# Robot vacuum cleaner with charging dock and remote

**Who and why**
- We supply a large appliance brand that wants an entry-level floor robot for flats with hard floors and short rugs.
- The brand reopens the price every year. Factory cost: at most €45 a set, and 3 % less each year after.
- 50,000 sets a year.

**Cleaning**
- Suction 1,500 Pa. Dirt container of at least 0.4 litre, emptied without tools.
- Sweeps up to skirting boards. Exhaust air must not stir up dust on the floor.
- Covers a room in orderly rows, not at random.
- 90 minutes on a charge at a draw of 24 W. Full again within 8 hours.
- Travels at 0.25 m/s or more.

**Size and mass**
- At most 85 mm high, to pass under sofas, and 360 mm across, bristles not counted.
- Robot, dock and remote: 3 kg at most.

**In the home**
- Crosses door bars and rug edges of 8 mm.
- Notices a touch of 5 N on its front or either flank. Stops at stairs.
- The top must not show scratches after years of wiping.
- Started by phone, by remote or by a button on the robot.
- The owner can change brushes and battery with a screwdriver.

**Dock**
- At most 165 mm wide, 115 mm deep and 70 mm high, with its back flat on the wall.
- Takes the brand's existing adapter: 19 V, 0.6 A, plug 5.5 x 2.1 mm.

**Standards**
- IEC 60335-2-2 for the appliance.

## Design

## What the brief turns into

The set comes to about 2.6 kg, of which the robot is 2.4 kg, or 23.5 N. I estimate 8 to 9 N on each drive wheel and the rest on a front caster.

- **Door bar:** a 65 mm wheel meets an 8 mm edge √(32.5² − 24.5²) = 21 mm ahead of its axle. Climbing takes 9 N x 21 mm = 0.19 N m.
- **Energy:** 24 W x 1.5 h = 36 Wh. Four 18650 cells in series give 14.4 V x 2.6 Ah = 37.4 Wh.

## Stacking everything under 85 mm

The tallest stack is over the brush roller. The 40 mm roller's housing ends at 44 mm. The air duct takes 45 to 62, the shell's deck ends at 74 and the top at 76. The button's bezel makes it 77. A 50 mm roller would raise all this by 10, to 87.

| Choice | Taken | Alternative | Why it loses |
|---|---|---|---|
| Finding the way | gyroscope and wheel encoders | laser turret | 20 mm of turret makes 97 mm, and it costs more |
| Blower | ahead of the axle, with a duct to the bin | in the rear bay | its rounded 67 x 73 x 30 mm takes about 0.12 litre; the bin falls to 0.33 |
| Wheels | sprung trailing arms | fixed axles | an 8 mm bar under the roller's guard, which rides at 4.5, lifts the body 3.5 and leaves fixed wheels hanging |
| Feeling a knock | light barriers | switches behind the bumper | the switches would take the blow |
| Top | 2 mm toughened glass, 283 g | ABS disc, about 120 g | ABS scratches, and the mass limit has room |

Battery and blower lie side by side ahead of the axle, and the bin fills the rear. The wheels stand 226 mm apart, 6 mm behind the body's centre, so the robot turns almost on the spot.

## Keeping the tyres on the floor

Each wheel's gear case is also its swing arm, with its motor on the pivot, 56 mm ahead of the axle. It drops 25°, or 24 mm. A spring pulls 10 N on a horn 31 mm from the pivot: 10 x 31/56 = 5.5 N at the tyre. That is less than the wheel's load, so the arm rests on its upper stop on a flat floor.

The price is that a forward pull adds to the spring. Above an estimated 0.12 to 0.17 N m the arms lift the body.

| Drive | Needs | Gets, before gear losses |
|---|---|---|
| Wheel, 59.6:1, 85 rpm | 0.19 N m at a bar | 16 mN m x 0.77/1.2 A x 59.6 = 0.61 N m |
| Side brush, 30:1, 150 rpm | 0.03 N m, estimated | 6 x 0.25/0.4 A x 30 = 0.11 N m |
| Roller, 7.6:1, 1,050 rpm | 0.045 N m, estimated | 50 x 2/4.3 A x 7.6 = 0.18 N m |
| Fan, direct, 16,150 rpm | 6 mN m, or 10 W | 17 W motor |

The currents are the controller's limits. The wheel's bronze bush, 8 x 8 mm inside, sees about 13 N from the overhung wheel, or 0.2 MPa. Glass-filled nylon keeps the gear centres true. Acetal and nylon gears alternate, so no tooth runs on its own material.

## From the floor to the rear grille

Dirt goes up a ramp behind the roller into the bin. Air passes mesh and pleats, then runs forward to the blower. The 56 mm impeller's rim moves at 47 m/s. Air density times speed squared is 2.7 kPa, so 1,500 Pa asks for 56 % of that. The stress in its ABS is about 2.4 MPa.

A second duct leads the air past the left wheel to six slots in the rear wall, 22 to 47 mm above the floor.

## Furniture, stairs and dock

The bumper slides back 4 mm, or swings about a tongue at the nose. A bronze leaf returns it with an estimated 2 to 2.9 N. Two blades, about 40° either side of the nose, break light beams after about 2 mm of a straight knock, and the bumper then stops on the chassis' rim, not on a sensor.

At 0.29 m/s the remaining 2 mm lasts 7 ms. The robot therefore reaches that stop unless its five forward infrared sensors have slowed it. Four more look down. One small board serves eight of these nine places.

Nothing looks down behind the axle. Sensors there would need room beside the bin and two more sockets on the main board, so the controller instead keeps the wheels to floor that has already carried the robot. It backs off 50 mm at most, along its own track and never past its last turn. A turn on the spot takes one wheel 226/2 = 113 mm back. When switched on or set down anew, the robot therefore first drives 200 mm straight ahead, which is more than 50 + 113 = 163. If it can't, it stops and waits to be moved.

Only out of the dock does it back further, by 300 mm. Its axle then stands 200 + 300 = 500 mm from the wall, and a turning wheel reaches 613, so the manual asks for a metre between wall and stairs there.

The dock touches two pads under the nose. Three infrared beacons mark its left field, right field and centre line. The adapter plugs in at the side, so the back stays flat.

## Materials and processes at 50,000 a year

This volume pays for moulds, and the price aim favours mouldings that carry their own bosses, ducts and catches.

| Pieces | Material | Process |
|---|---|---|
| Chassis, shells, bumper, ducts, guard, dock, remote | ABS | injection moulding |
| Arms, gear cases, covers | PA6-GF30 | injection moulding |
| Gears | acetal, PA6 | injection moulding |
| Bin and its lid, sensor band, dock window | PC | injection moulding |
| Tyres | TPE | moulded onto the ABS wheels |
| Roller core; blades and lip | ABS; EPDM | extrusion |
| Soft edge; keypad | NBR; silicone | pressed |
| Leaf spring and dock contacts; charging pads | phosphor bronze; brass | stamping |
| Gaskets; washers | foam; felt | die cutting |
| Caster stem | C10C steel | cold heading |
| Wheel and latch springs | stainless steel | coiling |
| Circuit boards | FR4 | etched and soldered |

Most moulded walls have 0.6° of draft. Main edges where mould halves shut on each other lean 3°.

Ring and button are painted and get a hard clear coat, which adds to the price. The mould gives the rim round the glass a fine grain, on shell and bumper alike. It ends above the flank, where 0.6° of draft would scuff it. Neither coat nor grain is in the model yet.

Motors, fan, glass, battery, filter, switches, light barriers, bushes and screws are bought. One brass pinion serves four gearboxes.

## Leads

The main board lies flat in the front half, with its sockets along the edges. Leads to the wheel arms have slack. Those to the top shell's boards lie in loops of 120 and 200 mm, so they can be plugged with the shell lifted. A rocker switch cuts the battery from all drives. A fuse guards the supply, and the pack's thermistor the charging.

## Building and servicing

Wheel modules, cleaning head and blower are built aside and lowered into the chassis; the brush gearboxes are put together in place. Main board, top shell and bumper follow.

The blower is built on its motor, with the shaft's tail on an anvil. Pressing on the impeller then loads the shaft and not the bearings.

The bin slides out behind and the guard unlatches by finger. Each side brush has one screw, the battery door two.

## Check

| Target | Verdict |
|---|---|
| 85 mm high | met: 77 |
| 360 mm across | met: 326 over the soft edge |
| 3 kg | met on the estimate of 2.6; to be weighed |
| 1,500 Pa | to be tested; little in hand |
| 0.4 litre, no tools | met: about 0.45 to the brim; the mouth has no flap, so a full bin can spill as it is pulled out, and one must be added |
| Skirting boards | to be tested; bristles reach 37 mm past the rim |
| Exhaust | to be tested; it leaves above the floor, behind |
| Orderly rows | to be tested; the gyroscope, a part of the main board that is not drawn, drifts in large rooms |
| 90 minutes at 24 W | to be tested: 37.4/24 = 1.56 h when new, little for ageing. All drives at rated torque give 18 W at their shafts, so the average must stay below that |
| 8 hours' charge | to be tested: 2.6/0.51 A = 5.1 h plus the taper |
| 0.25 m/s | met: 0.29 |
| 8 mm bars | to be tested; torque suffices, grip is open, as a slow climb asks for a friction of 21.4/24.5 = 0.87 and may need a softer tyre, and the arms of the side brushes' hubs ride less than 3 high, so they may drag and have to be raised or made to yield |
| 5 N touch | to be tested; things lower than 13 mm pass under the bumper and its screws. Those over 10 then strike the chassis unfelt, so the bumper's strip should reach down to 10, with its screws sunk |
| Stairs | to be tested, forward and in reverse; nothing looks down behind the axle, so there the robot relies on the controller's limits, and wheels that slip miscount the way. The 200 - 163 = 37 mm in hand must be shown to cover that slip, or drop sensors have to go in behind |
| Scratches | to be tested; the glass stands wiping, but the painted ring and button and the ABS rim may mark. Ring and button are to get a hard clear coat against this, and the rim a grain that hides fine marks |
| Phone, remote, button | to be tested: the start switch is in place; Wi-Fi and the infrared receiver are parts of the boards that are not drawn |
| Brushes and battery | met: screwdriver only |
| Dock | size met: 146 x 101 x 60 against 165 x 115 x 70, flat back. Adapter not shown: there is a recess at the side for its plug, but the 5.5 x 2.1 socket is still to be added to the dock's board |
| IEC 60335-2-2 | to be tested |
| €45, then 3 % less a year | not costed; served by having no turret, brushed motors for all but the fan, and shared boards and pinions. Parts, moulds and assembly are to be priced before release |

design.py (build123d, millimetres) builds the pieces and their assembly, and ends with product, the parts list, where each made piece names the folder of its shop programs. Its other words: bodies: what moves as one, the first standing still; joins: how the copies of a body hold; joints: a tree, each at 0 in the pose drawn; stops: copies that meet at the end of a range; couples: gears, screws, belts and cables; followers: pushed along until they touch; rolls: how it runs on the floor; springs: their two ends; cables: drawn only; order: each copy with the way it comes from, and how far; show: about six seconds of the product at work; along: threaded on before the wire is fixed; bends: pressed aside as the other moves; limbs: a latch, tab or flap that bends as part of its piece; yearly: how many are made in a year; spec: the ratings, loads, sizes and flows of such a product; drives: what moves each axis. Part 1 of 4:

FILE: design.py
"""The nose points to -y, the robot's own left to +x."""
import math

from build123d import *


SIDES = (1, -1)  # left, right


def lean(height, angle):
    """How far a face that leans by this angle moves over a height."""
    return height * math.tan(math.radians(angle))


def polar(r, angle, about=(0, 0)):
    return about[0] + r * math.cos(math.radians(angle)), about[1] + r * math.sin(math.radians(angle))


def both(*places):
    """The places, and their mirror images across the centre line."""
    return [(side * x, y) for x, y in places for side in SIDES]


# Mouldings
WALL = 2
DRAFT = 0.6
SHUT_OFF = 3  # lean of the edges along which a mould's halves shut on each other; the ends of shell, bumper and band have it too
FILLET, FILLET_S, FILLET_WEB = 1, 0.8, 0.5  # in the inside corners of walls of 2, of thinner ones, and of the gears' webs
VESTIGE = 0.5  # room over the stub of a gate
BARB = 0.95  # from a catch's edge to the crest of its hook
PILOT, BOSS, CLEAR = 2.3, 6, 3.2  # for thread-forming screws of 2.9
PILOT_S, BOSS_S, CLEAR_S = 1.75, 4.6, 2.4  # for thread-forming screws of 2.2

# Body
R_BODY = 160
Z_FLOOR, Z_RIM = 10, 20  # underside of the chassis, and its seam with the shell
Z_DECK, Z_TOP, Z_CREST = 74, 76, 76.6
SHELL_WALL, RIB = 2.5, 1.4
R_GLASS, R_RING, R_CREST, R_SHOULDER = 135, 139.5, 149.2, 9.3
R_REBATE, Z_REBATE, RING_PLAY = 129, 72.8, 1.2  # seat of the trim ring, and the room round the deck under the glass
R_LEDGE, Z_LEDGE = 144, 70.3  # the bumper's lip slides on it
RING_PEGS, RING_PEG_HOLE = [polar(131.5, 22.5 + 45 * k) for k in range(8)], 3  # the ring's pegs of 2 have room for the scatter of two mouldings
Y_SHELL, Y_BUMPER, Y_EDGE = 10, 2, -18  # where rear shell, bumper and soft edge end, at the top
Y_TAIL, Y_STRIP = 12.6, 4  # where the chassis' rim and the bumper's strip end, under the leaning ends of shell and bumper
BUTTON, BEZEL_D, BUTTON_D = (0, -71), 26, 21
LAMP = (0, -101)  # Wi-Fi light
RECEIVER = (-11, -87)  # hears the remote through the glass
SHELL_POSTS_FRONT, SHELL_POSTS_REAR = both((40, -93)), both((116, 56), (96, 80))
Z_BOARD, BOARD_T = 58, 1.6  # main board
Z_KEYBOARD, KEYBOARD_SCREWS = 65.5, [(-14.5, -64), (14.5, -78), (0, -93)]  # button board
EYE_ANGLES, R_EYE, Z_EYE = (-146, -118, -90, -62, -34), 136, 58  # obstacle sensors
SENSOR_BOARD, NOSE_BOARD = (-7, 7, -9, 6.5), (-16, 16, -9, 6.5)  # the nose's board also hears the dock
BARRIER_T, BARRIER_FROM = 1.6, 3.4  # a black wall between each lamp and its receiver, and where it enters the board's slot
R_FIN, Z_FIN, NOSE_FIN_X = 150.6, 49, 8.6  # the obstacle sensors' walls reach to the pressed bumper
BAY_X, Y_BAY, Z_BAY, BAY_LEAD_IN = 81, 52, 62, 1.8  # half width, front and top of the bin's bay, and the rise of its mouth
Y_BAY_FLOOR, BAY_FLOOR_X, GUIDE_X, GUIDES_Y = 120, 79.5, 77.8, (64, 108)  # the end of the floor that the bin slides on, the gap behind it, and its side guides

# Bumper: a knock ahead slides it back, and one on a flank swings it about the tongue at its nose
TRAVEL = 4
Z_BUMPER, Z_BAND, Y_BAND, BAND_PLAY = 17.8, (27, 63), -5, 0.3
R_INNER, R_RECESS = 155.8, 157.7
STRIP_T, R_STRIP = 3, 153.2
STRIP_SCREWS = [polar(157.8, -90 + a) for a in (-86, -58, -30, 0, 30, 58, 86)]
TONGUE, TONGUE_D = (0, -146.5), 9  # hooks under the chassis and guides the nose
STOP_PEGS, PEG_D, PEG_SWAY, PEG_TRAVEL = both((146.2, -8)), 4, 2.7, 5.7  # they rest on the front edges of their windows
R_EDGE, Z_EDGE = 163.8, (19, 26.5)
BUMP_SCREW, Z_BUMP_SENSOR, BUMP_LUG = (12, 6), 32.8, (8, 1.6)  # a light fork on each side brush's lid, 40 degrees off the nose
BLADE_X, BLADE_TIP, BLADE_T = 13.3, 25.2, 1.2

# Chassis
R_NOSE = R_STRIP - TRAVEL  # the front half's rim, on which the bumper's strip stops all round
BATTERY, BATTERY_AT = (68, 37, 37), (-37.7, -54.7)
Z_BATTERY, Z_POCKET = 11.6, 48.9
BATTERY_PLUG, PLUG_SIZE, Z_NICHE = (BATTERY_AT[0], -79.6), (10.6, 6.4), 36  # in a niche of the battery's pocket
DOOR, DOOR_SCREWS, DOOR_TONGUES = (-78.5, 0.5, -86, -27), [(-56, -81), (-18, -81)], (-60, -18)
DOOR_GATE = -55  # where the door's recess is relieved for the stub of its gate
BOARD_SCREWS = [(-66, -62), (-10, -62), (0, -102)]
PAD_Y, PAD_W, PAD_L, PAD_T, Z_PAD, Z_PAD_SCREW, PAD_SCREW_X = -112, 16, 18, 0.5, 9.5, 17.5, 48
DROP_ANGLES, R_DROP, DROP_POCKET = (-32.5, -70.5, -109.5, -147.5), 142, (14.3, 4)
LENS, LENS_X, Z_DROP_BOARD = (4.6, 2.4), 3.9, 19.5  # a window each for lamp and receiver
LEAF_Y, LEAF_H, LEAF_T, Z_LEAF, LEAF_SCREW, Z_LEAF_TAB = -147.2, 10, 0.3, 21, (0, -141.8), 36
POWER_SWITCH, Z_POWER_SWITCH = (-96, 58), 14.5
SOUND_HOLES = [polar(r, 60 * k, (97, 94)) for r, k in [(0, 0)] + [(5, k) for k in range(6)]]
WHEEL_WELL, Z_FENDER, Z_SKIRT = (103, 138.8, -33.2, 41), 59, 55

# Wheel modules. Their own frame: origin on the pivot, x toward the axle, z outward
TYRE_D, TYRE_W, RIM_D, LUGS = 65, 16, 57, 20
Y_PIVOT, Z_PIVOT, X_ARM, DROP = -50, TYRE_D / 2, 121.5, 25
WHEEL_STAGES = (0.5, 12, 44), (0.6, 12, 52), (0.8, 12, 45)  # module, pinion, wheel
ARM_PINS = 14, 33.2
ARM = 56  # pivot to axle
ARM_R, AXLE_R, CASE_WALL = 15, 21, 1.6
CASE_H, ARM_W = 11.8, 14.2  # the case alone, and with its cover
INNER_LEVEL, OUTER_LEVEL = (2.1, 6.6), (7.1, 11.3)  # the two planes in which gears mesh
PIN_FIT, PIN_SEAT, GEAR_FOOT = 1.98, (0.5, 2.95), 3.1  # blind seats of the 2 x 14 gear pins, and where the gears on them begin
ARM_SCREWS = [(-11.6, 0), polar(22.2, 50, (ARM, 0)), polar(22.2, -50, (ARM, 0))]
SLEEVE_D, TRUNNION_D = 28, 8
HORN_H, HORN_W, HORN_T, FINGER_H = 31, 6, 4, 28.5
BUSH_SEAT, BUSH_END, HEX_END, WHEEL_HEX = 11.91, -6.4, -12.4, 6.2
SADDLE_T, SADDLE_X = 3, (119.7, 137.5)
Z_CAP, CAP_SCREWS = 51, [(113.5, -69.5), (141.5, -35)]
LIFT_SWITCH, SWITCH_PEG = (119.4, -29.1), 2.04  # at the arm's lower stop its lever is midway between trip and end
X_SPRING, Y_SPRING_POST, SPRING_D, SPRING_WIRE = X_ARM + CASE_H - HORN_T / 2, 47, 6.5, 0.8
SPRING_FITTED, SPRING_FREE, SPRING_COILS = Y_SPRING_POST - 1.5 - Y_PIVOT - HORN_W / 2, 64, 66  # fitted between horn and post; hooked round both it pulls 10 N, for 6 N at the tyre

# Caster
CASTER, TRAIL, CASTER_D, CASTER_W = (0, -116), 6, 18, 14
WELL_D, Z_WELL, Z_FORK, Z_CLIP = 40, 27, 21, 38
STEM_D, STEM_HEAD, STEM_GROOVE = 4, (7, 1.5), (3.2, Z_CLIP + 0.1, Z_CLIP + 0.75)  # groove for a DIN 6799 clip

# Side brushes. Their own frame: origin on the brush's axis, x toward the motor
BRUSH, BRUSH_TURN, BRUSH_REACH = (94, -83), (284, 269), 72  # the turn of the leading tuft, left and right
TUFT_W, TUFT_T, TUFT_SLOPE, Z_TUFT, STRANDS = 19, 1.6, 9, 8.2, 9  # the hub aims each tuft 4 under the floor
SIDE_STAGES = (0.5, 12, 60), (0.5, 10, 60)
SIDE_TURN, SIDE_PIN, SIDE_MOTOR = 40, 17.5, 35.5
Z_SIDE, Z_SIDE_LID, SIDE_WALL = 16, 26.3, 1.5
SIDE_SCREWS = [(x, y) for x in (-2, 26) for y in (-20.3, 20.3)]
SIDE_LUG_ROOT = 15  # from the centre line: each screw's lug joins the tapering wall over its whole width
Z_HUB, Z_SQUARE, SQUARE = (4.4, 12.1), 7.6, 5
FELT, FELT_SQUEEZE = (14, 7.2, 1.5), 0.05  # it only wipes, and keeps dust and hair out of the gearbox

# Cleaning head
Y_ROLLER, Z_ROLLER, ROLLER_D, ROLLER_L = 20, 20, 40, 150
CORE_D, CORE_BORE, CAP_T = 20, 6, 2
HOUSING_R, HOUSING_X, THROAT_X, Z_THROAT = 22, 77, 40, 40  # inside
HOUSING_SCREWS = [(-25, -7.5), (66, -7.5), (-70, 47), (70, 47)]
ROLLER_STAGES = (0.6, 12, 40), (0.6, 14, 36), (0.6, 36, 32)
DRIVE_TURN, IDLER_PIN, DRIVE_PIN, DRIVE_MOTOR = 41, 20.4, 35.4, 51  # along the gear case, from the roller's axis
DRIVE_SCREWS = [(x, side * y) for x, y in ((9, 14.4), (49, 14.4)) for side in SIDES]
DRIVE_MOUNTS = [(24.5, -11.3), (24.5, 11.3)]
ROLLER_SQUARE, BRISTLE_R, ROLLER_BUSH = 4.8, 20.5, (-1.1, 4.9)  # the bristles press 0.5 on the floor
GUARD, Z_GUARD, GUARD_WINDOW = (-97, 86, -10, 47.8), 4.5, (-74, 74, 4, 36)
GUARD_TONGUES, GUARD_TONGUE_W = (-45, 45), 10  # its front edge hooks in first
LATCH_ARM, LATCH_HOOK = (42, 69), (55, 63)  # along its rear edge, root and tip
LATCH_T, HOOK_T, LATCH_BARB, LATCH_ROOM = 2.4, 1.9, 0.8, 2.4  # a finger presses each latch forward with 5 N
SCOOP = (GUARD_WINDOW[3], Z_GUARD + 0.5), (41.7, Z_FLOOR), (51.3, 22)  # one ramp from the lip over guard and chassis to the bin's mouth

# Blower and duct
FAN, IMPELLER_D, BLADES, EYE_D = (41, -44), 56, 7, 23
Z_VOLUTE, Z_DUCT, Z_DUCT_LID = 30, 45, 60
Z_IMPELLER, Z_SHROUD = 33, 41
FAN_POSTS, GROMMET_LIP = [(8, -15), (11, -71), (69, -71)], 1.4
FAN_SCREWS = [polar(17, 30 + 120 * k, FAN) for k in range(3)]  # the motor's three holes on a circle of 34
VOLUTE_SCREWS = [(41, -77.6), (74.6, -40), (4.5, -45)]
DUCT_SCREWS = [(-43.6, 42), (43.6, 42), (-18.6, -12), (61.6, -26)]
Z_ROTOR, Z_FAN_PLATE, Z_FAN_TAIL = 31.5, 17.9, 16.9  # the motor is 27.6 long over its shaft
VOLUTE_MOUTH, VOLUTE_OUTLET, VOLUTE_WALL = 45, (22, 39.5), 1.7  # from the fan's axis
EXHAUST = [(84.2, -27), (100, -27), (100, 50.3, 6), (143, 86.1), (119, 118), (104, 79, 10), (84.2, 62.5)]  # beside the left wheel and between two posts to the rear wall
EXHAUST_WALL, Z_EXHAUST, EXHAUST_SCREWS = 1.5, Z_DUCT + WALL + 0.3, [(92, -30.5), (126.2, 67.6)]
GRILLE, GRILLE_SLOT, GRILLE_PITCH, GRILLE_SLOTS = (82.5, 105.5), 3, 4.4, 6  # the blower's air leaves here, behind the robot

# Bin
BIN_X, Y_BIN, R_BIN, Z_BIN, Z_BIN_LID = 78, Y_BAY + 3.1, R_BODY - 0.5, Z_FLOOR + WALL, 59.6
MOUTH, OUTLET = (SCOOP[2][1], 39), (47.5, 58)  # heights of the two ports
BIN_LEAD_IN, R_BIN_HEEL, BIN_HEEL_RISE = 2.5, 145, 21  # its tail rises by this angle, and clears the floor while the caster is on a sill of 10
GASKET, GASKET_T = (-THROAT_X - 5, THROAT_X + 5, 15, Z_BIN_LID + 1.8, 3), 5  # squeezed by 26 to 32 % when the bin bears on its latch
GASKET_PORTS = [(2 - THROAT_X, THROAT_X - 2, *port, 4) for port in (MOUTH, OUTLET)]
Z_FRAME, Y_FRAME, FILTER, FILTER_Y = 42, 114, (120, 42, 9), 87
SPOUT_X, Z_FRAME_RIM, LID_GASKET_T = THROAT_X + WALL + 0.6, Z_BIN_LID - 1.4, 2
FRAME = (WALL + 0.2 - BIN_X, BIN_X - WALL - 0.2, Y_BIN + WALL + 0.2, Y_FRAME)
LID_CATCH_Y, LID_CATCH_W, LID_CATCH_H = 95, 14, 10
Z_SHELF, Z_LATCH_SEAT, Y_LATCH, LATCH_TRAVEL = 36, 52, (154.2, 156.5), 4
Y_TOOTH = 152, 156.7
LATCH_SCREW, LATCH_SPRING = (0, 145.2), (0, 151)
LATCH_SPRING_D, LATCH_WIRE, LATCH_FREE, LATCH_COILS = 5, 0.45, 21, 9

# Dock: its back plane is y = 0
DOCK_AT = Location((59, 332, 0), (0, 0, -2.7))
DOCK_W, DOCK_DEPTH, DOCK_H = 146, 101, 60
DOCK_BACK, Z_SOLE = 5, (1, 2.6)  # depth of its back frame; underside and top of its base
Z_TOE, RAMP_SLOPE, Z_PLINTH, Z_ROOF = 6.8, 2, 20, 57.6
TOWER_X, TOWER_Y, TOWER_LEAN = 53, -27, 2.5  # front corner of the tower
NOTCH_X, NOTCH_Y = 23, -58
CONTACT_X, CONTACT_Y = 35, -82
CONTACT_RIM, Z_CONTACT_RIM, SEAM = 1.6, 8.1, (0.5, 0.3)  # frames round the contacts; the seam between roof and back frame
DOCK_SCREWS = both((36, -10))
DOCK_FEET = both((62, -12), (46, -84))
DOCK_BOARD, Z_DOCK_BOARD = (-59, 50, -22, -3), 4.8
DOCK_SOCKET, PLUG_ROOM = (-60, -11.5), 11  # a 5.5 x 2.1 plug goes in at the side, so that the back stands flat on the wall
BEACON_X, BEACON_Y, BEACON_SPLAY = 9, -5.2, 20  # left and right beacon, either side of the middle one
BAFFLE, Z_BAFFLE, BAFFLE_PEGS = (-18, 18, DOCK_BOARD[2], -14), 38, both((9, -17.5))
BAFFLE_WALL, MASK_X, SLIT = 1.7, 11.6, 1.3  # the mask's edges end the side beams on the dock's axis, and its slit narrows the middle one
CONTACT_W, CONTACT_T, CONTACT_BEND, CONTACT_ROOT, Z_CONTACT = 7, 0.4, 1.2, -42, 4.6
CONTACT_RUNS = [(33.8, 65), (5.7, -65), (1.5, -65), (5.1, 0)]
CONTACT_PEGS, STAKE = (-46, -51), (1.9, 3.1, 0.8)  # peg, head and its height

# Remote: along x, lying on the glass
REMOTE_AT = Location((-82.2, 29.3, Z_TOP), (0, 0, 62))
REMOTE_L, REMOTE_W, REMOTE_H, REMOTE_SEAM, REMOTE_WALL, REMOTE_TAPER = 133, 36, 15, 10, 1.4, 12
KEY_D, KEYS = 7.4, [(x, y) for x in (54.5, 14, -4.3) for y in (-8, 8)] + [(5, 0)]
RING_KEY, RING_KEY_D, MIDDLE_KEY_D = (34.5, 0), 25, 8
KEY_PADS, REMOTE_LED_X = KEYS + [RING_KEY] + [polar(8.6, 90 * k, RING_KEY) for k in range(4)], 57.5
REMOTE_SCREWS = [(x, y) for x in (5, 46.5) for y in (-12.6, 12.6)]
REMOTE_BOARD, Z_REMOTE_BOARD = (-9, 60, -15.6, 15.6), (7.4, 8.6)
CELL_BAY, CELL_Y, CELL_Z, CELL_L = (-60, -12), 5.4, 6.7, 44.3  # two IEC R03 (AAA) cells
CELL_PLATE, CELL_LIP, MAT_RIBS = 8.8, (0.7, 1.1), (-9, 19.8, 49)
CELL_DOOR, Z_DOOR_CATCH, DOOR_HOOK_W = (-59, -13, -13, 13), 8, 6  # bent in, the hooks pass cells of 10.5 with 0.4 to spare
TAIL_TAB, Z_TAIL_TAB = (CELL_BAY[0] - 2.8, CELL_BAY[0] - 1.6, -5, 5), 3.6  # hangs from the top behind the cells, and holds the seam shut when they are pushed in
TAIL_BARB, TAIL_BARB_W, Z_TAIL_BARB = 0.7, 5, 5.4  # on the cells' end wall; it snaps into the tab's eye

# Motors: can diameter and length, boss diameter and height, shaft diameter and length, screw centres, thread, terminals' length
WHEEL_MOTOR = 24.4, 30.8, 6.2, 1.5, 2, 8, 17, 2, 2.5
SIDE_MOTOR_SIZES = 32, 19.5, 6.2, 1.5, 2, 8, 17, 2, 2.5
ROLLER_MOTOR = 27.7, 37.8, 10, 2, 2.3, 12, 16, 2.5, 5
PINION_L, MOTOR_THREAD_L, SHAFT_FLAT = 5, 3, 0.5  # the flat drives the pinion, which retaining compound keeps on

# Boards
BOARD_X, BOARD_FRONT, BOARD_BACK, BOARD_NOTCH, BOARD_CORNER, BOARD_SLANT = 80, -112, -46, (6, 63, -66), 34, 26.6
MAIN_BOARD = [(-BOARD_X, BOARD_BACK), *[(side * x, BOARD_FRONT + (x - BOARD_CORNER) * math.tan(math.radians(BOARD_SLANT))) for side, x in ((-1, BOARD_X), (-1, BOARD_CORNER), (1, BOARD_CORNER), (1, BOARD_X))],
              (BOARD_X, BOARD_BACK), (BOARD_NOTCH[1], BOARD_BACK), BOARD_NOTCH[1:], BOARD_NOTCH[::2], (BOARD_NOTCH[0], BOARD_BACK)]
# The main board's sockets: the middle of the mouth, and the way that it faces
PLUGS = {"wheel": (BOARD_X, -65, 0), "lift": (BOARD_X, -52, 0), "outer eye": (BOARD_X, -78, 0), "inner drop": (19, BOARD_FRONT, -90), "pad": (28.5, BOARD_FRONT, -90),
         **{name: (*polar(along, BOARD_SLANT, (BOARD_CORNER, BOARD_FRONT)), BOARD_SLANT - 90) for name, along in (("brush", 9), ("inner eye", 22), ("bump", 32), ("outer drop", 42))}}
PLUGS = {f"{hand} {name}": (side * x, y, 90 + side * (turn - 90)) for name, (x, y, turn) in PLUGS.items() for hand, side in zip(("left", "right"), SIDES)}
PLUGS |= {"middle eye": (0, BOARD_FRONT, -90), "fan": (14, BOARD_NOTCH[2], 90), **{name: (x, BOARD_BACK, 90) for name, x in (("button", -2), ("roller", -14), ("battery", -26), ("switch", -56))}}
KEYBOARD_PLUG = 11
KEYBOARD = (-20, 20, -105, -60)


def flat_face(edges):
    face = Face(Wire(edges))
    return face if face.normal_at().Z > 0 else -face


def outline(*corners):
    """A sketch through corners (x, y), or (x, y, radius) where one is rounded."""
    points, runs = [Vector(c[0], c[1]) for c in corners], []
    for k, (corner, p) in enumerate(zip(corners, points)):
        r = corner[2] if len(corner) > 2 else 0
        a, b = (points[k - 1] - p).normalized(), (points[(k + 1) % len(points)] - p).normalized()
        half = math.radians(a.get_angle(b)) / 2
        runs.append([p + a * (r / math.tan(half)), p + (a + b).normalized() * (r / math.sin(half) - r), p + b * (r / math.tan(half))] if r else [p])
    edges = []
    for run, following in zip(runs, runs[1:] + runs[:1]):
        if len(run) > 1:
            edges.append(Edge.make_three_point_arc(*run))
        if (run[-1] - following[0]).length > 1e-6:
            edges.append(Edge.make_line(run[-1], following[0]))
    return flat_face(edges)


def symmetric(*half):
    """An outline through these corners and their mirror images."""
    return outline(*half, *[(-c[0], *c[1:]) for c in half[::-1]])


def rect(x0, x1, y0, y1, r=0):
    return outline((x0, y0, r), (x1, y0, r), (x1, y1, r), (x0, y1, r))


def plates(w, h, *places, r=0):
    return [rect(x - w / 2, x + w / 2, y - h / 2, y + h / 2, r) for x, y in places]


def disc(d, x=0, y=0):
    return flat_face([Edge.make_circle(d / 2, Plane((x, y, 0)))])


def discs(d, places):
    return [disc(d, x, y) for x, y in places]


def hexagon(across):
    return outline(*[polar(across / math.sqrt(3), 60 * k) for k in range(6)])


def belted(*circles):
    """The sketch that a band makes round circles (x, y, radius), taken anticlockwise."""
    ways, edges = [], []
    for a, b in zip(circles, circles[1:] + circles[:1]):
        ways.append(math.degrees(math.atan2(b[1] - a[1], b[0] - a[0]) - math.acos((a[2] - b[2]) / math.dist(a[:2], b[:2]))))
    for k, (a, b) in enumerate(zip(circles, circles[1:] + circles[:1])):
        turn = (ways[k] - ways[k - 1]) % 360
        edges.append(Edge.make_three_point_arc(*[polar(a[2], ways[k - 1] + turn * t, a) for t in (0, 0.5, 1)]))
        edges.append(Edge.make_line(polar(a[2], ways[k], a), polar(b[2], ways[k], b)))
    return flat_face(edges)


def merged(first, *others):
    return first.fuse(*others).clean().faces()


def prism(sketch, z0, z1, angle=DRAFT, on=Plane.XY):
    """Extrudes sketches from z0, where they have their size, to z1; they narrow on the way by the draft angle."""
    solids = []
    for face in [f for s in (sketch if isinstance(sketch, list) else [sketch]) for f in s.faces()]:
        with BuildPart() as body:
            extrude(Pos(0, 0, z0) * face, z1 - z0, dir=(0, 0, 1))
            if angle:
                draft(body.faces().filter_by(lambda f: abs(f.normal_at().Z) < 0.1), Plane((0, 0, z0), z_dir=(0, 0, z1 - z0)), angle)
        solids.append(on.location * body.part.solid())
    return solids


def pad(sketch, z0, z1, angle=DRAFT, on=Plane.XY):
    add(prism(sketch, z0, z1, angle, on))


def pocket(sketch, z0, z1, angle=DRAFT, on=Plane.XY):
    add(prism(sketch, z0, z1, angle, on), mode=Mode.SUBTRACT)


def keep(sketch, z0, z1, angle=DRAFT, on=Plane.XY):
    add(prism(sketch, z0, z1, angle, on), mode=Mode.INTERSECT)


def basin(sketch, z0, z1, floor, r=FILLET, angle=DRAFT, on=Plane.XY):
    """A prism whose edges at the end named floor are rounded: taken away, it leaves a room with a fillet round its floor."""
    with BuildPart() as room:
        pad(sketch, z0, z1, angle)
        fillet(room.edges().filter_by_position(Axis.Z, floor - 0.01, floor + 0.01), r)
    return [on.location * solid for solid in room.solids()]


def creases(part, angle=45):
    """The edges at which a solid's faces turn by more than this angle."""
    meeting = {}
    for face in part.faces():
        for edge in face.edges():
            meeting.setdefault(edge, []).append(face.normal_at(edge @ 0.5))
    return ShapeList(edge for edge, ways in meeting.items() if ways[0].get_angle(ways[-1]) > angle)


def footed(sketch, z0, z1, r=FILLET, angle=DRAFT):
    """Walls, ribs or bosses that stand on a floor at z0, each with a fillet round its foot."""
    floor, solids = prism(disc(4 * R_BODY), z0, z0 + math.copysign(1, z0 - z1), 0), []
    for wall in prism(sketch, z0, z1, angle):
        with BuildPart() as body:
            add([wall, *floor])
            fillet([edge for face in body.faces().filter_by_position(Axis.Z, z0 - 0.01, z0 + 0.01) for wire in face.inner_wires() for edge in wire.edges()], r)
            add(floor, mode=Mode.SUBTRACT)
        solids.append(body.part.solid())
    return solids


def holes(d, places, z0, z1, on=Plane.XY):
    pocket(discs(d, places), z0, z1, 0, on)


def spun(*corners):
    """The solid that a profile of (radius, z) corners sweeps about z."""
    with BuildPart() as body:
        revolve(Plane.XZ * outline(*corners), Axis.Z)
    return body.part.solid()


def pilots(d, places, mouth, end):
    """Blind holes for thread-forming screws, each with a lead-in."""
    lead = mouth + math.copysign(0.4, end - mouth)
    pin = spun((0, mouth), (d / 2 + 0.3, mouth), (d / 2, lead), (d / 2 - abs(end - lead) * math.tan(math.radians(DRAFT)), end), (0, end))
    add([Pos(x, y) * pin for x, y in places], mode=Mode.SUBTRACT)


def mirrored(part):
    with BuildPart() as other:
        mirror(part, Plane.YZ)
    return other.part


def gear_outline(module, count, shift, gap=False):
    """Involute teeth of 20 degrees with backlash. A tooth points along +x; with gap, a gap lies at -x."""
    pitch, pressure = module * count / 2, math.radians(20)
    base, tip, root = pitch * math.cos(pressure), pitch + module * (1 + shift), pitch - module * (1.25 - shift)
    thick = module * (math.pi / 2 + 2 * shift * math.tan(pressure) - 0.09)

    def half(r):
        roll = math.acos(min(base / r, 1))
        return math.degrees(thick / (2 * pitch) + math.tan(pressure) - pressure - math.tan(roll) + roll)

    foot, step, edges = max(base, root), 360 / count, []
    flank = [foot, 0.6 * foot + 0.4 * tip, tip]
    for k in range(count):
        at = k * step + (180 + step / 2 if gap else 0)
        rise, fall = [polar(r, at - half(r)) for r in flank], [polar(r, at + half(r)) for r in flank[::-1]]
        start, end = polar(root, at - half(foot)), polar(root, at + half(foot))
        edges += [Edge.make_line(start, rise[0])] if foot > root else []
        edges += [Edge.make_three_point_arc(*rise), Edge.make_line(rise[-1], fall[0]), Edge.make_three_point_arc(*fall)]
        edges += [Edge.make_line(fall[-1], end)] if foot > root else []
        edges.append(Edge.make_line(end, polar(root, at + step - half(foot))))
    return flat_face(edges)


def toothed_wheel(stage, z0, z1, hub_d, shift=-0.3):
    """The large wheel of a stage, thinned to a web between hub and rim."""
    module, _, count = stage
    pad(gear_outline(module, count, shift, gap=True), z0, z1, 0)
    web, dish = disc(module * (count - 3.1) - 3.6) - disc(hub_d), (z1 - z0 - 1.8) / 2
    add(basin(web, z0, z0 + dish, z0 + dish, FILLET_WEB, 5) + basin(web, z1, z1 - dish, z1 - dish, FILLET_WEB, 5), mode=Mode.SUBTRACT)


def folded(runs, t, r):
    """The section of a strip that starts along +x: runs are (flat length, bend that follows it); a positive bend turns toward +y."""
    at, heading, faces = (0, 0), 0, []
    for length, bend in runs:
        end = polar(length, heading, at)
        faces.append(outline(at, end, polar(t, heading + 90, end), polar(t, heading + 90, at)))
        at = end
        if bend:
            reach = r + t if bend > 0 else -r
            centre = polar(reach, heading + 90, end)
            under, over = ([polar(radius, heading - 90 + bend * k / 2, centre) for k in range(3)] for radius in (reach, reach - t))
            faces.append(flat_face([Edge.make_three_point_arc(*under), Edge.make_line(under[2], over[2]), Edge.make_three_point_arc(*over[::-1]), Edge.make_line(over[0], under[0])]))
            at, heading = under[2], heading + bend
    return merged(*faces)


def hook(length):
    """The side of a snap hook, as (toward its catch, along it). Its barb leads in at 32 degrees and lets go at 40."""
    return [(0, 0), (-1.45, 0), (-1.1, length + 3.4), (-0.3, length + 3.4), (1, length + 1.3), (1, length + BARB), (0.11, length - 0.1)]


def lofted(*sections):
    with BuildPart() as body:
        loft(list(sections), ruled=True)
    return body.part.solid()


def make_tube(d, bore, length):
    with BuildPart() as tube:
        add(spun((bore / 2, 0), (d / 2, 0), (d / 2, length), (bore / 2, length)))
    return tube.part


def shell_front():
    """What is cut away from the rear shell's rim ahead of its ends."""
    return prism(rect(-200, 200, -200, Y_SHELL), Z_LEDGE - WALL, Z_FLOOR, -SHUT_OFF) + prism(rect(-200, 200, -200, Y_SHELL), Z_LEDGE - WALL, Z_CREST + 1, -SHUT_OFF)


def bay_opening():
    """The opening for the bin, with a lead-in along its top edge."""
    with BuildPart() as lead_in:
        add(spun((R_BODY - 2.4, Z_BAY), (R_BODY + 20, Z_BAY), (R_BODY + 20, Z_BAY + BAY_LEAD_IN), (R_BODY - 0.2, Z_BAY + BAY_LEAD_IN)))
        keep(rect(-BAY_X, BAY_X, 100, 200), Z_BAY, Z_TOP)
    return prism(rect(-BAY_X, BAY_X, 100, 200), Z_BAY, Z_FLOOR, -SHUT_OFF) + [lead_in.part.solid()]


def shell_room(gap=0):
    """The inside of the rear shell's wall."""
    r, top = R_BODY - SHELL_WALL - gap, Z_CREST - SHELL_WALL
    return spun((0, Z_RIM), (r, Z_RIM), (r - 0.6, top), (0, top))


def eye_place(angle):
    """The frame of an obstacle sensor's board: y points outward."""
    return Location((*polar(R_EYE, angle), 0), (0, 0, angle - 90))


def make_top_shell():
    under, edge = Z_DECK - SHELL_WALL, R_GLASS + 0.2
    with BuildPart() as ledge:
        add(spun((edge - WALL, Z_LEDGE - WALL), (R_LEDGE, Z_LEDGE - WALL), (R_LEDGE, Z_LEDGE), (edge, Z_LEDGE), (edge, Z_REBATE - 1), (edge - WALL, Z_REBATE - 1)))
        keep(rect(-200, 200, -200, Y_SHELL), Z_LEDGE - WALL, Z_TOP, -SHUT_OFF)
    with BuildPart() as shell:
        add(spun((edge - 1, Z_REBATE), (R_RING + 0.5, Z_REBATE), (R_CREST, Z_CREST, 4), (R_BODY - 0.6, Z_CREST, R_SHOULDER), (R_BODY, Z_RIM), (R_BODY - SHELL_WALL, Z_RIM),
                 (R_BODY - SHELL_WALL - 0.6, Z_CREST - SHELL_WALL, R_SHOULDER - SHELL_WALL), (R_CREST + 0.4, Z_CREST - SHELL_WALL, 2), (R_RING + 0.9, Z_REBATE - WALL), (edge - 1, Z_REBATE - WALL)))
        add(shell_front() + bay_opening(), mode=Mode.SUBTRACT)
        add(spun((0, Z_DECK), (R_REBATE, Z_DECK), (R_REBATE, Z_REBATE), (edge, Z_REBATE), (edge, Z_REBATE - WALL), (R_REBATE - WALL, Z_REBATE - WALL), (R_REBATE - WALL, under), (0, under)))
        add(ledge.part)
        pad(plates(RIB, 50, *both((60, 82))), under, Z_BAY)  # keep the bin down
        pocket(outline((101, Z_BAY), (108, Z_BAY), (108, Z_BAY + 4)), -BAY_X, BAY_X, 0, Plane.YZ)  # and lead it in
        pad([rect(side * (THROAT_X + 6), side * (BAY_X - 0.4), Y_BAY - WALL, Y_BAY) for side in SIDES], under, Z_RIM + 6)  # front wall of the bin's bay
        pad(merged(*plates(244, RIB, (0, 20), (0, -25)), *plates(160, RIB, (0, 90)), *plates(RIB, 140, *both((25, 45))), *plates(RIB, 90, *both((100, 15)))), under, under - 4.5)  # ribs
        pad(discs(3.4, both((LIFT_SWITCH[0] + 2, LIFT_SWITCH[1] - 1.5))), under, Z_CAP + WALL + SWITCH_T + 0.1)  # keep the switches on their pegs
        pad(discs(BOSS + 0.4, SHELL_POSTS_FRONT), under, Z_BOARD + BOARD_T)
        pad(discs(BOSS + 0.4, SHELL_POSTS_REAR), under, Z_BOARD)
        pad(discs(BOSS_S, KEYBOARD_SCREWS), under, Z_KEYBOARD + 1.2)
        eyes = [polar(R_EYE, a) for a in EYE_ANGLES]
        pad(discs(BOSS_S, eyes), Z_LEDGE - 1, Z_EYE)
        half, reach = BARRIER_T / 2, R_FIN - R_EYE
        pad([eye_place(a) * rect(-half, half, BARRIER_FROM, reach) for a in EYE_ANGLES], Z_LEDGE - WALL, Z_FIN)  # they also aim the boards
        for x in (-NOSE_FIN_X, NOSE_FIN_X):  # each of the dock's receivers looks to its own side
            pad(eye_place(-90) * rect(x - half, x + half, NOSE_BOARD[3] + 0.3, reach - 0.3), Z_LEDGE - WALL, Z_FIN)
            pad(eye_place(-90) * rect(x - 0.6, x + 0.6, 0, reach / 2 + 1), Z_LEDGE - WALL, Z_EYE + 3)
        pilots(PILOT, SHELL_POSTS_FRONT, Z_BOARD + BOARD_T, under)
        pilots(PILOT, SHELL_POSTS_REAR, Z_BOARD, under)
        pilots(PILOT_S, KEYBOARD_SCREWS, Z_KEYBOARD + 1.2, Z_DECK - 1.2)
        pilots(PILOT_S, eyes, Z_EYE, Z_LEDGE - WALL)
        holes(BEZEL_D - 1.8, [BUTTON], under, Z_DECK)
        holes(5.1, [LAMP], under, Z_DECK)
        holes(9, [RECEIVER], under, Z_DECK)
        holes(RING_PEG_HOLE, RING_PEGS, Z_REBATE - WALL, Z_REBATE)
        slots = [rect(*GRILLE, z, z + GRILLE_SLOT, 1) for z in [Z_RIM + 2 + GRILLE_PITCH * k for k in range(GRILLE_SLOTS)]]
        pocket(slots, 140, 110, DRAFT, Plane.YZ)
    return shell.part


def make_top_glass():
    with BuildPart() as glass:
        add(spun((0, Z_DECK), (R_GLASS - 0.3, Z_DECK), (R_GLASS - 0.3, Z_TOP - 0.3), (R_GLASS - 0.6, Z_TOP), (0, Z_TOP)))
        holes(BEZEL_D - 1.2, [BUTTON], Z_DECK, Z_TOP)
    return glass.part


def make_trim_ring():
    with BuildPart() as ring:
        add(spun((R_REBATE + RING_PLAY, Z_REBATE), (R_GLASS + 0.2, Z_REBATE), (R_RING, Z_TOP - 1.3), (R_RING, Z_TOP - 0.3), (R_RING - 0.5, Z_TOP), (R_GLASS + 0.2, Z_TOP), (R_GLASS + 0.2, Z_DECK), (R_REBATE + RING_PLAY, Z_DECK)))
        pad(discs(2, RING_PEGS), Z_REBATE, Z_REBATE - WALL, 0)
    return ring.part


def make_bezel():
    bore, foot = BUTTON_D / 2 + 0.2, Z_DECK - 0.4  # the button's flange has 0.4 of play under the foot
    with BuildPart() as bezel:
        add(spun((bore, foot), (BEZEL_D / 2 - 1, foot), (BEZEL_D / 2 - 1, Z_TOP), (BEZEL_D / 2, Z_TOP), (BEZEL_D / 2, Z_TOP + 0.5),
                 (BEZEL_D / 2 - 0.6, Z_TOP + 1), (bore + 0.6, Z_TOP + 1), (bore, Z_TOP + 0.2)))
    return bezel.part


def make_button():
    r, flange, foot = BUTTON_D / 2, Z_DECK - WALL + 1.2, Z_KEYBOARD + 1.2 + 4.3
    with BuildPart() as button:
        add(spun((0, Z_TOP + 0.4), (r, Z_TOP + 0.4, 0.5), (r, flange), (r + 1.2, flange), (r + 1.2, flange - 1.2), (r - 1.3, flange - 1.2), (r - 1.3, Z_TOP - 1.1),
                 (1.4, Z_TOP - 1.1), (1.3, foot), (0, foot)))
    return button.part


def make_light_guide():
    under = Z_DECK - SHELL_WALL
    with BuildPart() as guide:
        add(spun((0, Z_DECK), (2.5, Z_DECK), (2.5, under), (3.6, under), (3.6, under - 1.2), (1.8, under - 1.2), (1.6, Z_KEYBOARD + 3), (0, Z_KEYBOARD + 3)))
    return guide.part


def bumper_room():
    """The inside of the bumper, under its lip."""
    return spun((0, Z_FLOOR), (R_INNER + 0.1, Z_FLOOR), (R_INNER - 0.6, Z_CREST - WALL, 3), (R_CREST + 0.4, Z_CREST - WALL, 2), (R_RING + 1.4, Z_LEDGE + 0.3), (0, Z_LEDGE + 0.3))


def band_span(play=0):
    """What lies ahead of the band's ends, which lean like the bumper's own."""
    return prism(rect(-200, 200, -200, Y_BAND - play), Z_BAND[1] + WALL, Z_BAND[0] - WALL, -SHUT_OFF)[0]


def behind_bumper():
    """What lies behind the bumper's ends, which lean like the shell's."""
    return prism(rect(-200, 200, Y_BUMPER - 0.3, 200), Z_CREST + 1, Z_FLOOR, SHUT_OFF)[0]


def make_bumper():
    low, high = Z_BAND
    with BuildPart() as recess:
        add(spun((R_RECESS, low + 0.2), (R_BODY + 2, low - 0.2), (R_BODY + 2, high + 0.2), (R_RECESS, high - 0.2)))
        add(band_span(), mode=Mode.INTERSECT)
    with BuildPart() as blades:  # dip into the two light forks
        pad([side_place(side) * plates(BLADE_T, 10, (BLADE_X, side * (BLADE_TIP + 5)))[0] for side in SIDES], Z_BUMP_SENSOR - 1, Z_CREST - 1.4, -0.5)
        add(spun((0, Z_FLOOR), (R_INNER + 0.6, Z_FLOOR), (R_INNER + 0.6, Z_CREST - 4), (R_CREST + 4.5, Z_CREST - 1.4), (0, Z_CREST - 1.4)), mode=Mode.INTERSECT)
    with BuildPart() as bumper:
        add(spun((R_RING + 0.5, Z_BUMPER), (R_BODY, Z_BUMPER), (R_BODY - 0.6, Z_CREST, R_SHOULDER), (R_CREST, Z_CREST, 4), (R_RING + 0.5, Z_REBATE - 0.2)))
        add([bumper_room(), recess.part], mode=Mode.SUBTRACT)
        add(behind_bumper(), mode=Mode.SUBTRACT)
        add(blades.part)
        fillet([edge for edge in bumper.edges(Select.NEW) if edge.length > 20], FILLET_S)
        for angle in EYE_ANGLES:  # two windows for each obstacle sensor; the bar between them hides the band's own glint
            (x, y), across = polar(R_RECESS - 1, angle), abs(math.sin(math.radians(angle)))
            bar, half = BARRIER_T / 2 * across, 26 if angle == -90 else 12 * across
            pocket([rect(*sorted((x + s * bar, x + s * half)), Z_EYE - 9, Z_EYE + 3, 1.5) for s in SIDES], -y + 14, -y - 14, 1, Plane.XZ)
        pilots(PILOT_S, STRIP_SCREWS, Z_BUMPER, Z_BUMPER + 7)
    return bumper.part


def band_room():
    return spun((0, Z_BAND[0] + BAND_PLAY), (R_RECESS + 0.4, Z_BAND[0] + BAND_PLAY), (R_RECESS, Z_BAND[1] - BAND_PLAY), (0, Z_BAND[1] - BAND_PLAY))


def make_sensor_band():
    low, high = Z_BAND[0] + BAND_PLAY, Z_BAND[1] - BAND_PLAY
    with BuildPart() as band:
        add(spun((0, low), (R_BODY, low), (R_BODY - 0.4, high), (0, high)))
        add(band_room(), mode=Mode.SUBTRACT)
        add(band_span(BAND_PLAY), mode=Mode.INTERSECT)
    return band.part


def make_bumper_strip():
    low = Z_BUMPER - STRIP_T
    with BuildPart() as strip:
        add(spun((R_STRIP, low), (R_BODY - 0.1, low), (R_BODY, Z_BUMPER), (R_STRIP, Z_BUMPER)))
        keep(rect(-200, 200, -200, Y_STRIP), low, Z_BUMPER, 0)
        pad(plates(13, 14, *[(x + math.copysign(4.5, x), y + 1) for x, y in STOP_PEGS], r=2), low, Z_BUMPER, 0)  # tabs under the chassis
        pad(merged(disc(TONGUE_D, *TONGUE), *plates(TONGUE_D - 1.4, 9, (0, TONGUE[1] - 4.5))), low, Z_BUMPER, 0)
        pad(discs(PEG_D, STOP_PEGS), Z_BUMPER, Z_BUMPER + 3, 0)
        holes(CLEAR_S, STRIP_SCREWS, low, Z_BUMPER)
    return strip.part


def make_soft_edge():
    low, high = Z_EDGE
    with BuildPart() as edge:
        add(spun((R_BODY, low), (R_EDGE, low + 0.6, 1.8), (R_EDGE, high - 0.6, 1.8), (R_BODY - 0.1, high)))
        keep(rect(-200, 200, -200, Y_EDGE), low, high, 0)
    return edge.part


def side_place(side):
    """Where a side brush's gearbox stands."""
    return Location((side * BRUSH[0], BRUSH[1], 0), (0, 0, 270 - side * (90 - SIDE_TURN)))


def drop_place(angle):
    return Location((*polar(R_DROP, angle), 0), (0, 0, angle - 90))


def bin_bay():
    """The room over the bay's floor, and the lead-in on that floor's rear edge."""
    top = Z_FLOOR + WALL
    knee = BAY_X + lean(Z_RIM - top, DRAFT)
    with BuildPart() as room:  # its sides lean more under the rim, where the mould's halves shut on each other
        pad(symmetric((knee - lean(Z_RIM - top, SHUT_OFF), top), (knee, Z_RIM), (knee + lean(Z_BAY + 1 - Z_RIM, DRAFT), Z_BAY + 1)), 0, -200, 0, Plane.XZ)
        keep(rect(-200, 200, Y_BAY, 200), top, Z_BAY + 1, -DRAFT)
        fillet(room.edges().group_by(Axis.Z)[0].filter_by_position(Axis.Y, 0, R_BODY), FILLET)
        pad(outline((Y_BAY_FLOOR - 2.5, top), (Y_BAY_FLOOR, top - 1.2), (Y_BAY_FLOOR, top)), -BAY_FLOOR_X, BAY_FLOOR_X, 0, Plane.YZ)
    return room.solids()


def exhaust_plan(inset=0):
    plan = outline(*EXHAUST)
    return flat_face(plan.outer_wire().offset_2d(-inset, Kind.INTERSECTION).edges()) if inset else plan


def exhaust_inlet(play):
    """Where the volute's spout passes the exhaust duct's inner wall."""
    low, high = VOLUTE_OUTLET
    return FAN[1] + low - VOLUTE_WALL - play, FAN[1] + high + VOLUTE_WALL + play


def side_shelves():
    """Recesses from below, in which the bumper's tabs and its tongue slide."""
    tongue = rect(-TONGUE_D / 2 - 0.2, TONGUE_D / 2 + 0.2, -R_BODY, TONGUE[1] + TONGUE_D / 2 + TRAVEL + 0.2, 2)
    shelves = [rect(side * 141.1, side * 171.1, -24, Y_TAIL - 0.6) for side in SIDES]
    return basin(shelves, Z_FLOOR, Z_RIM - WALL, Z_RIM - WALL, FILLET_S) + prism(tongue, Z_FLOOR, Z_RIM - WALL)
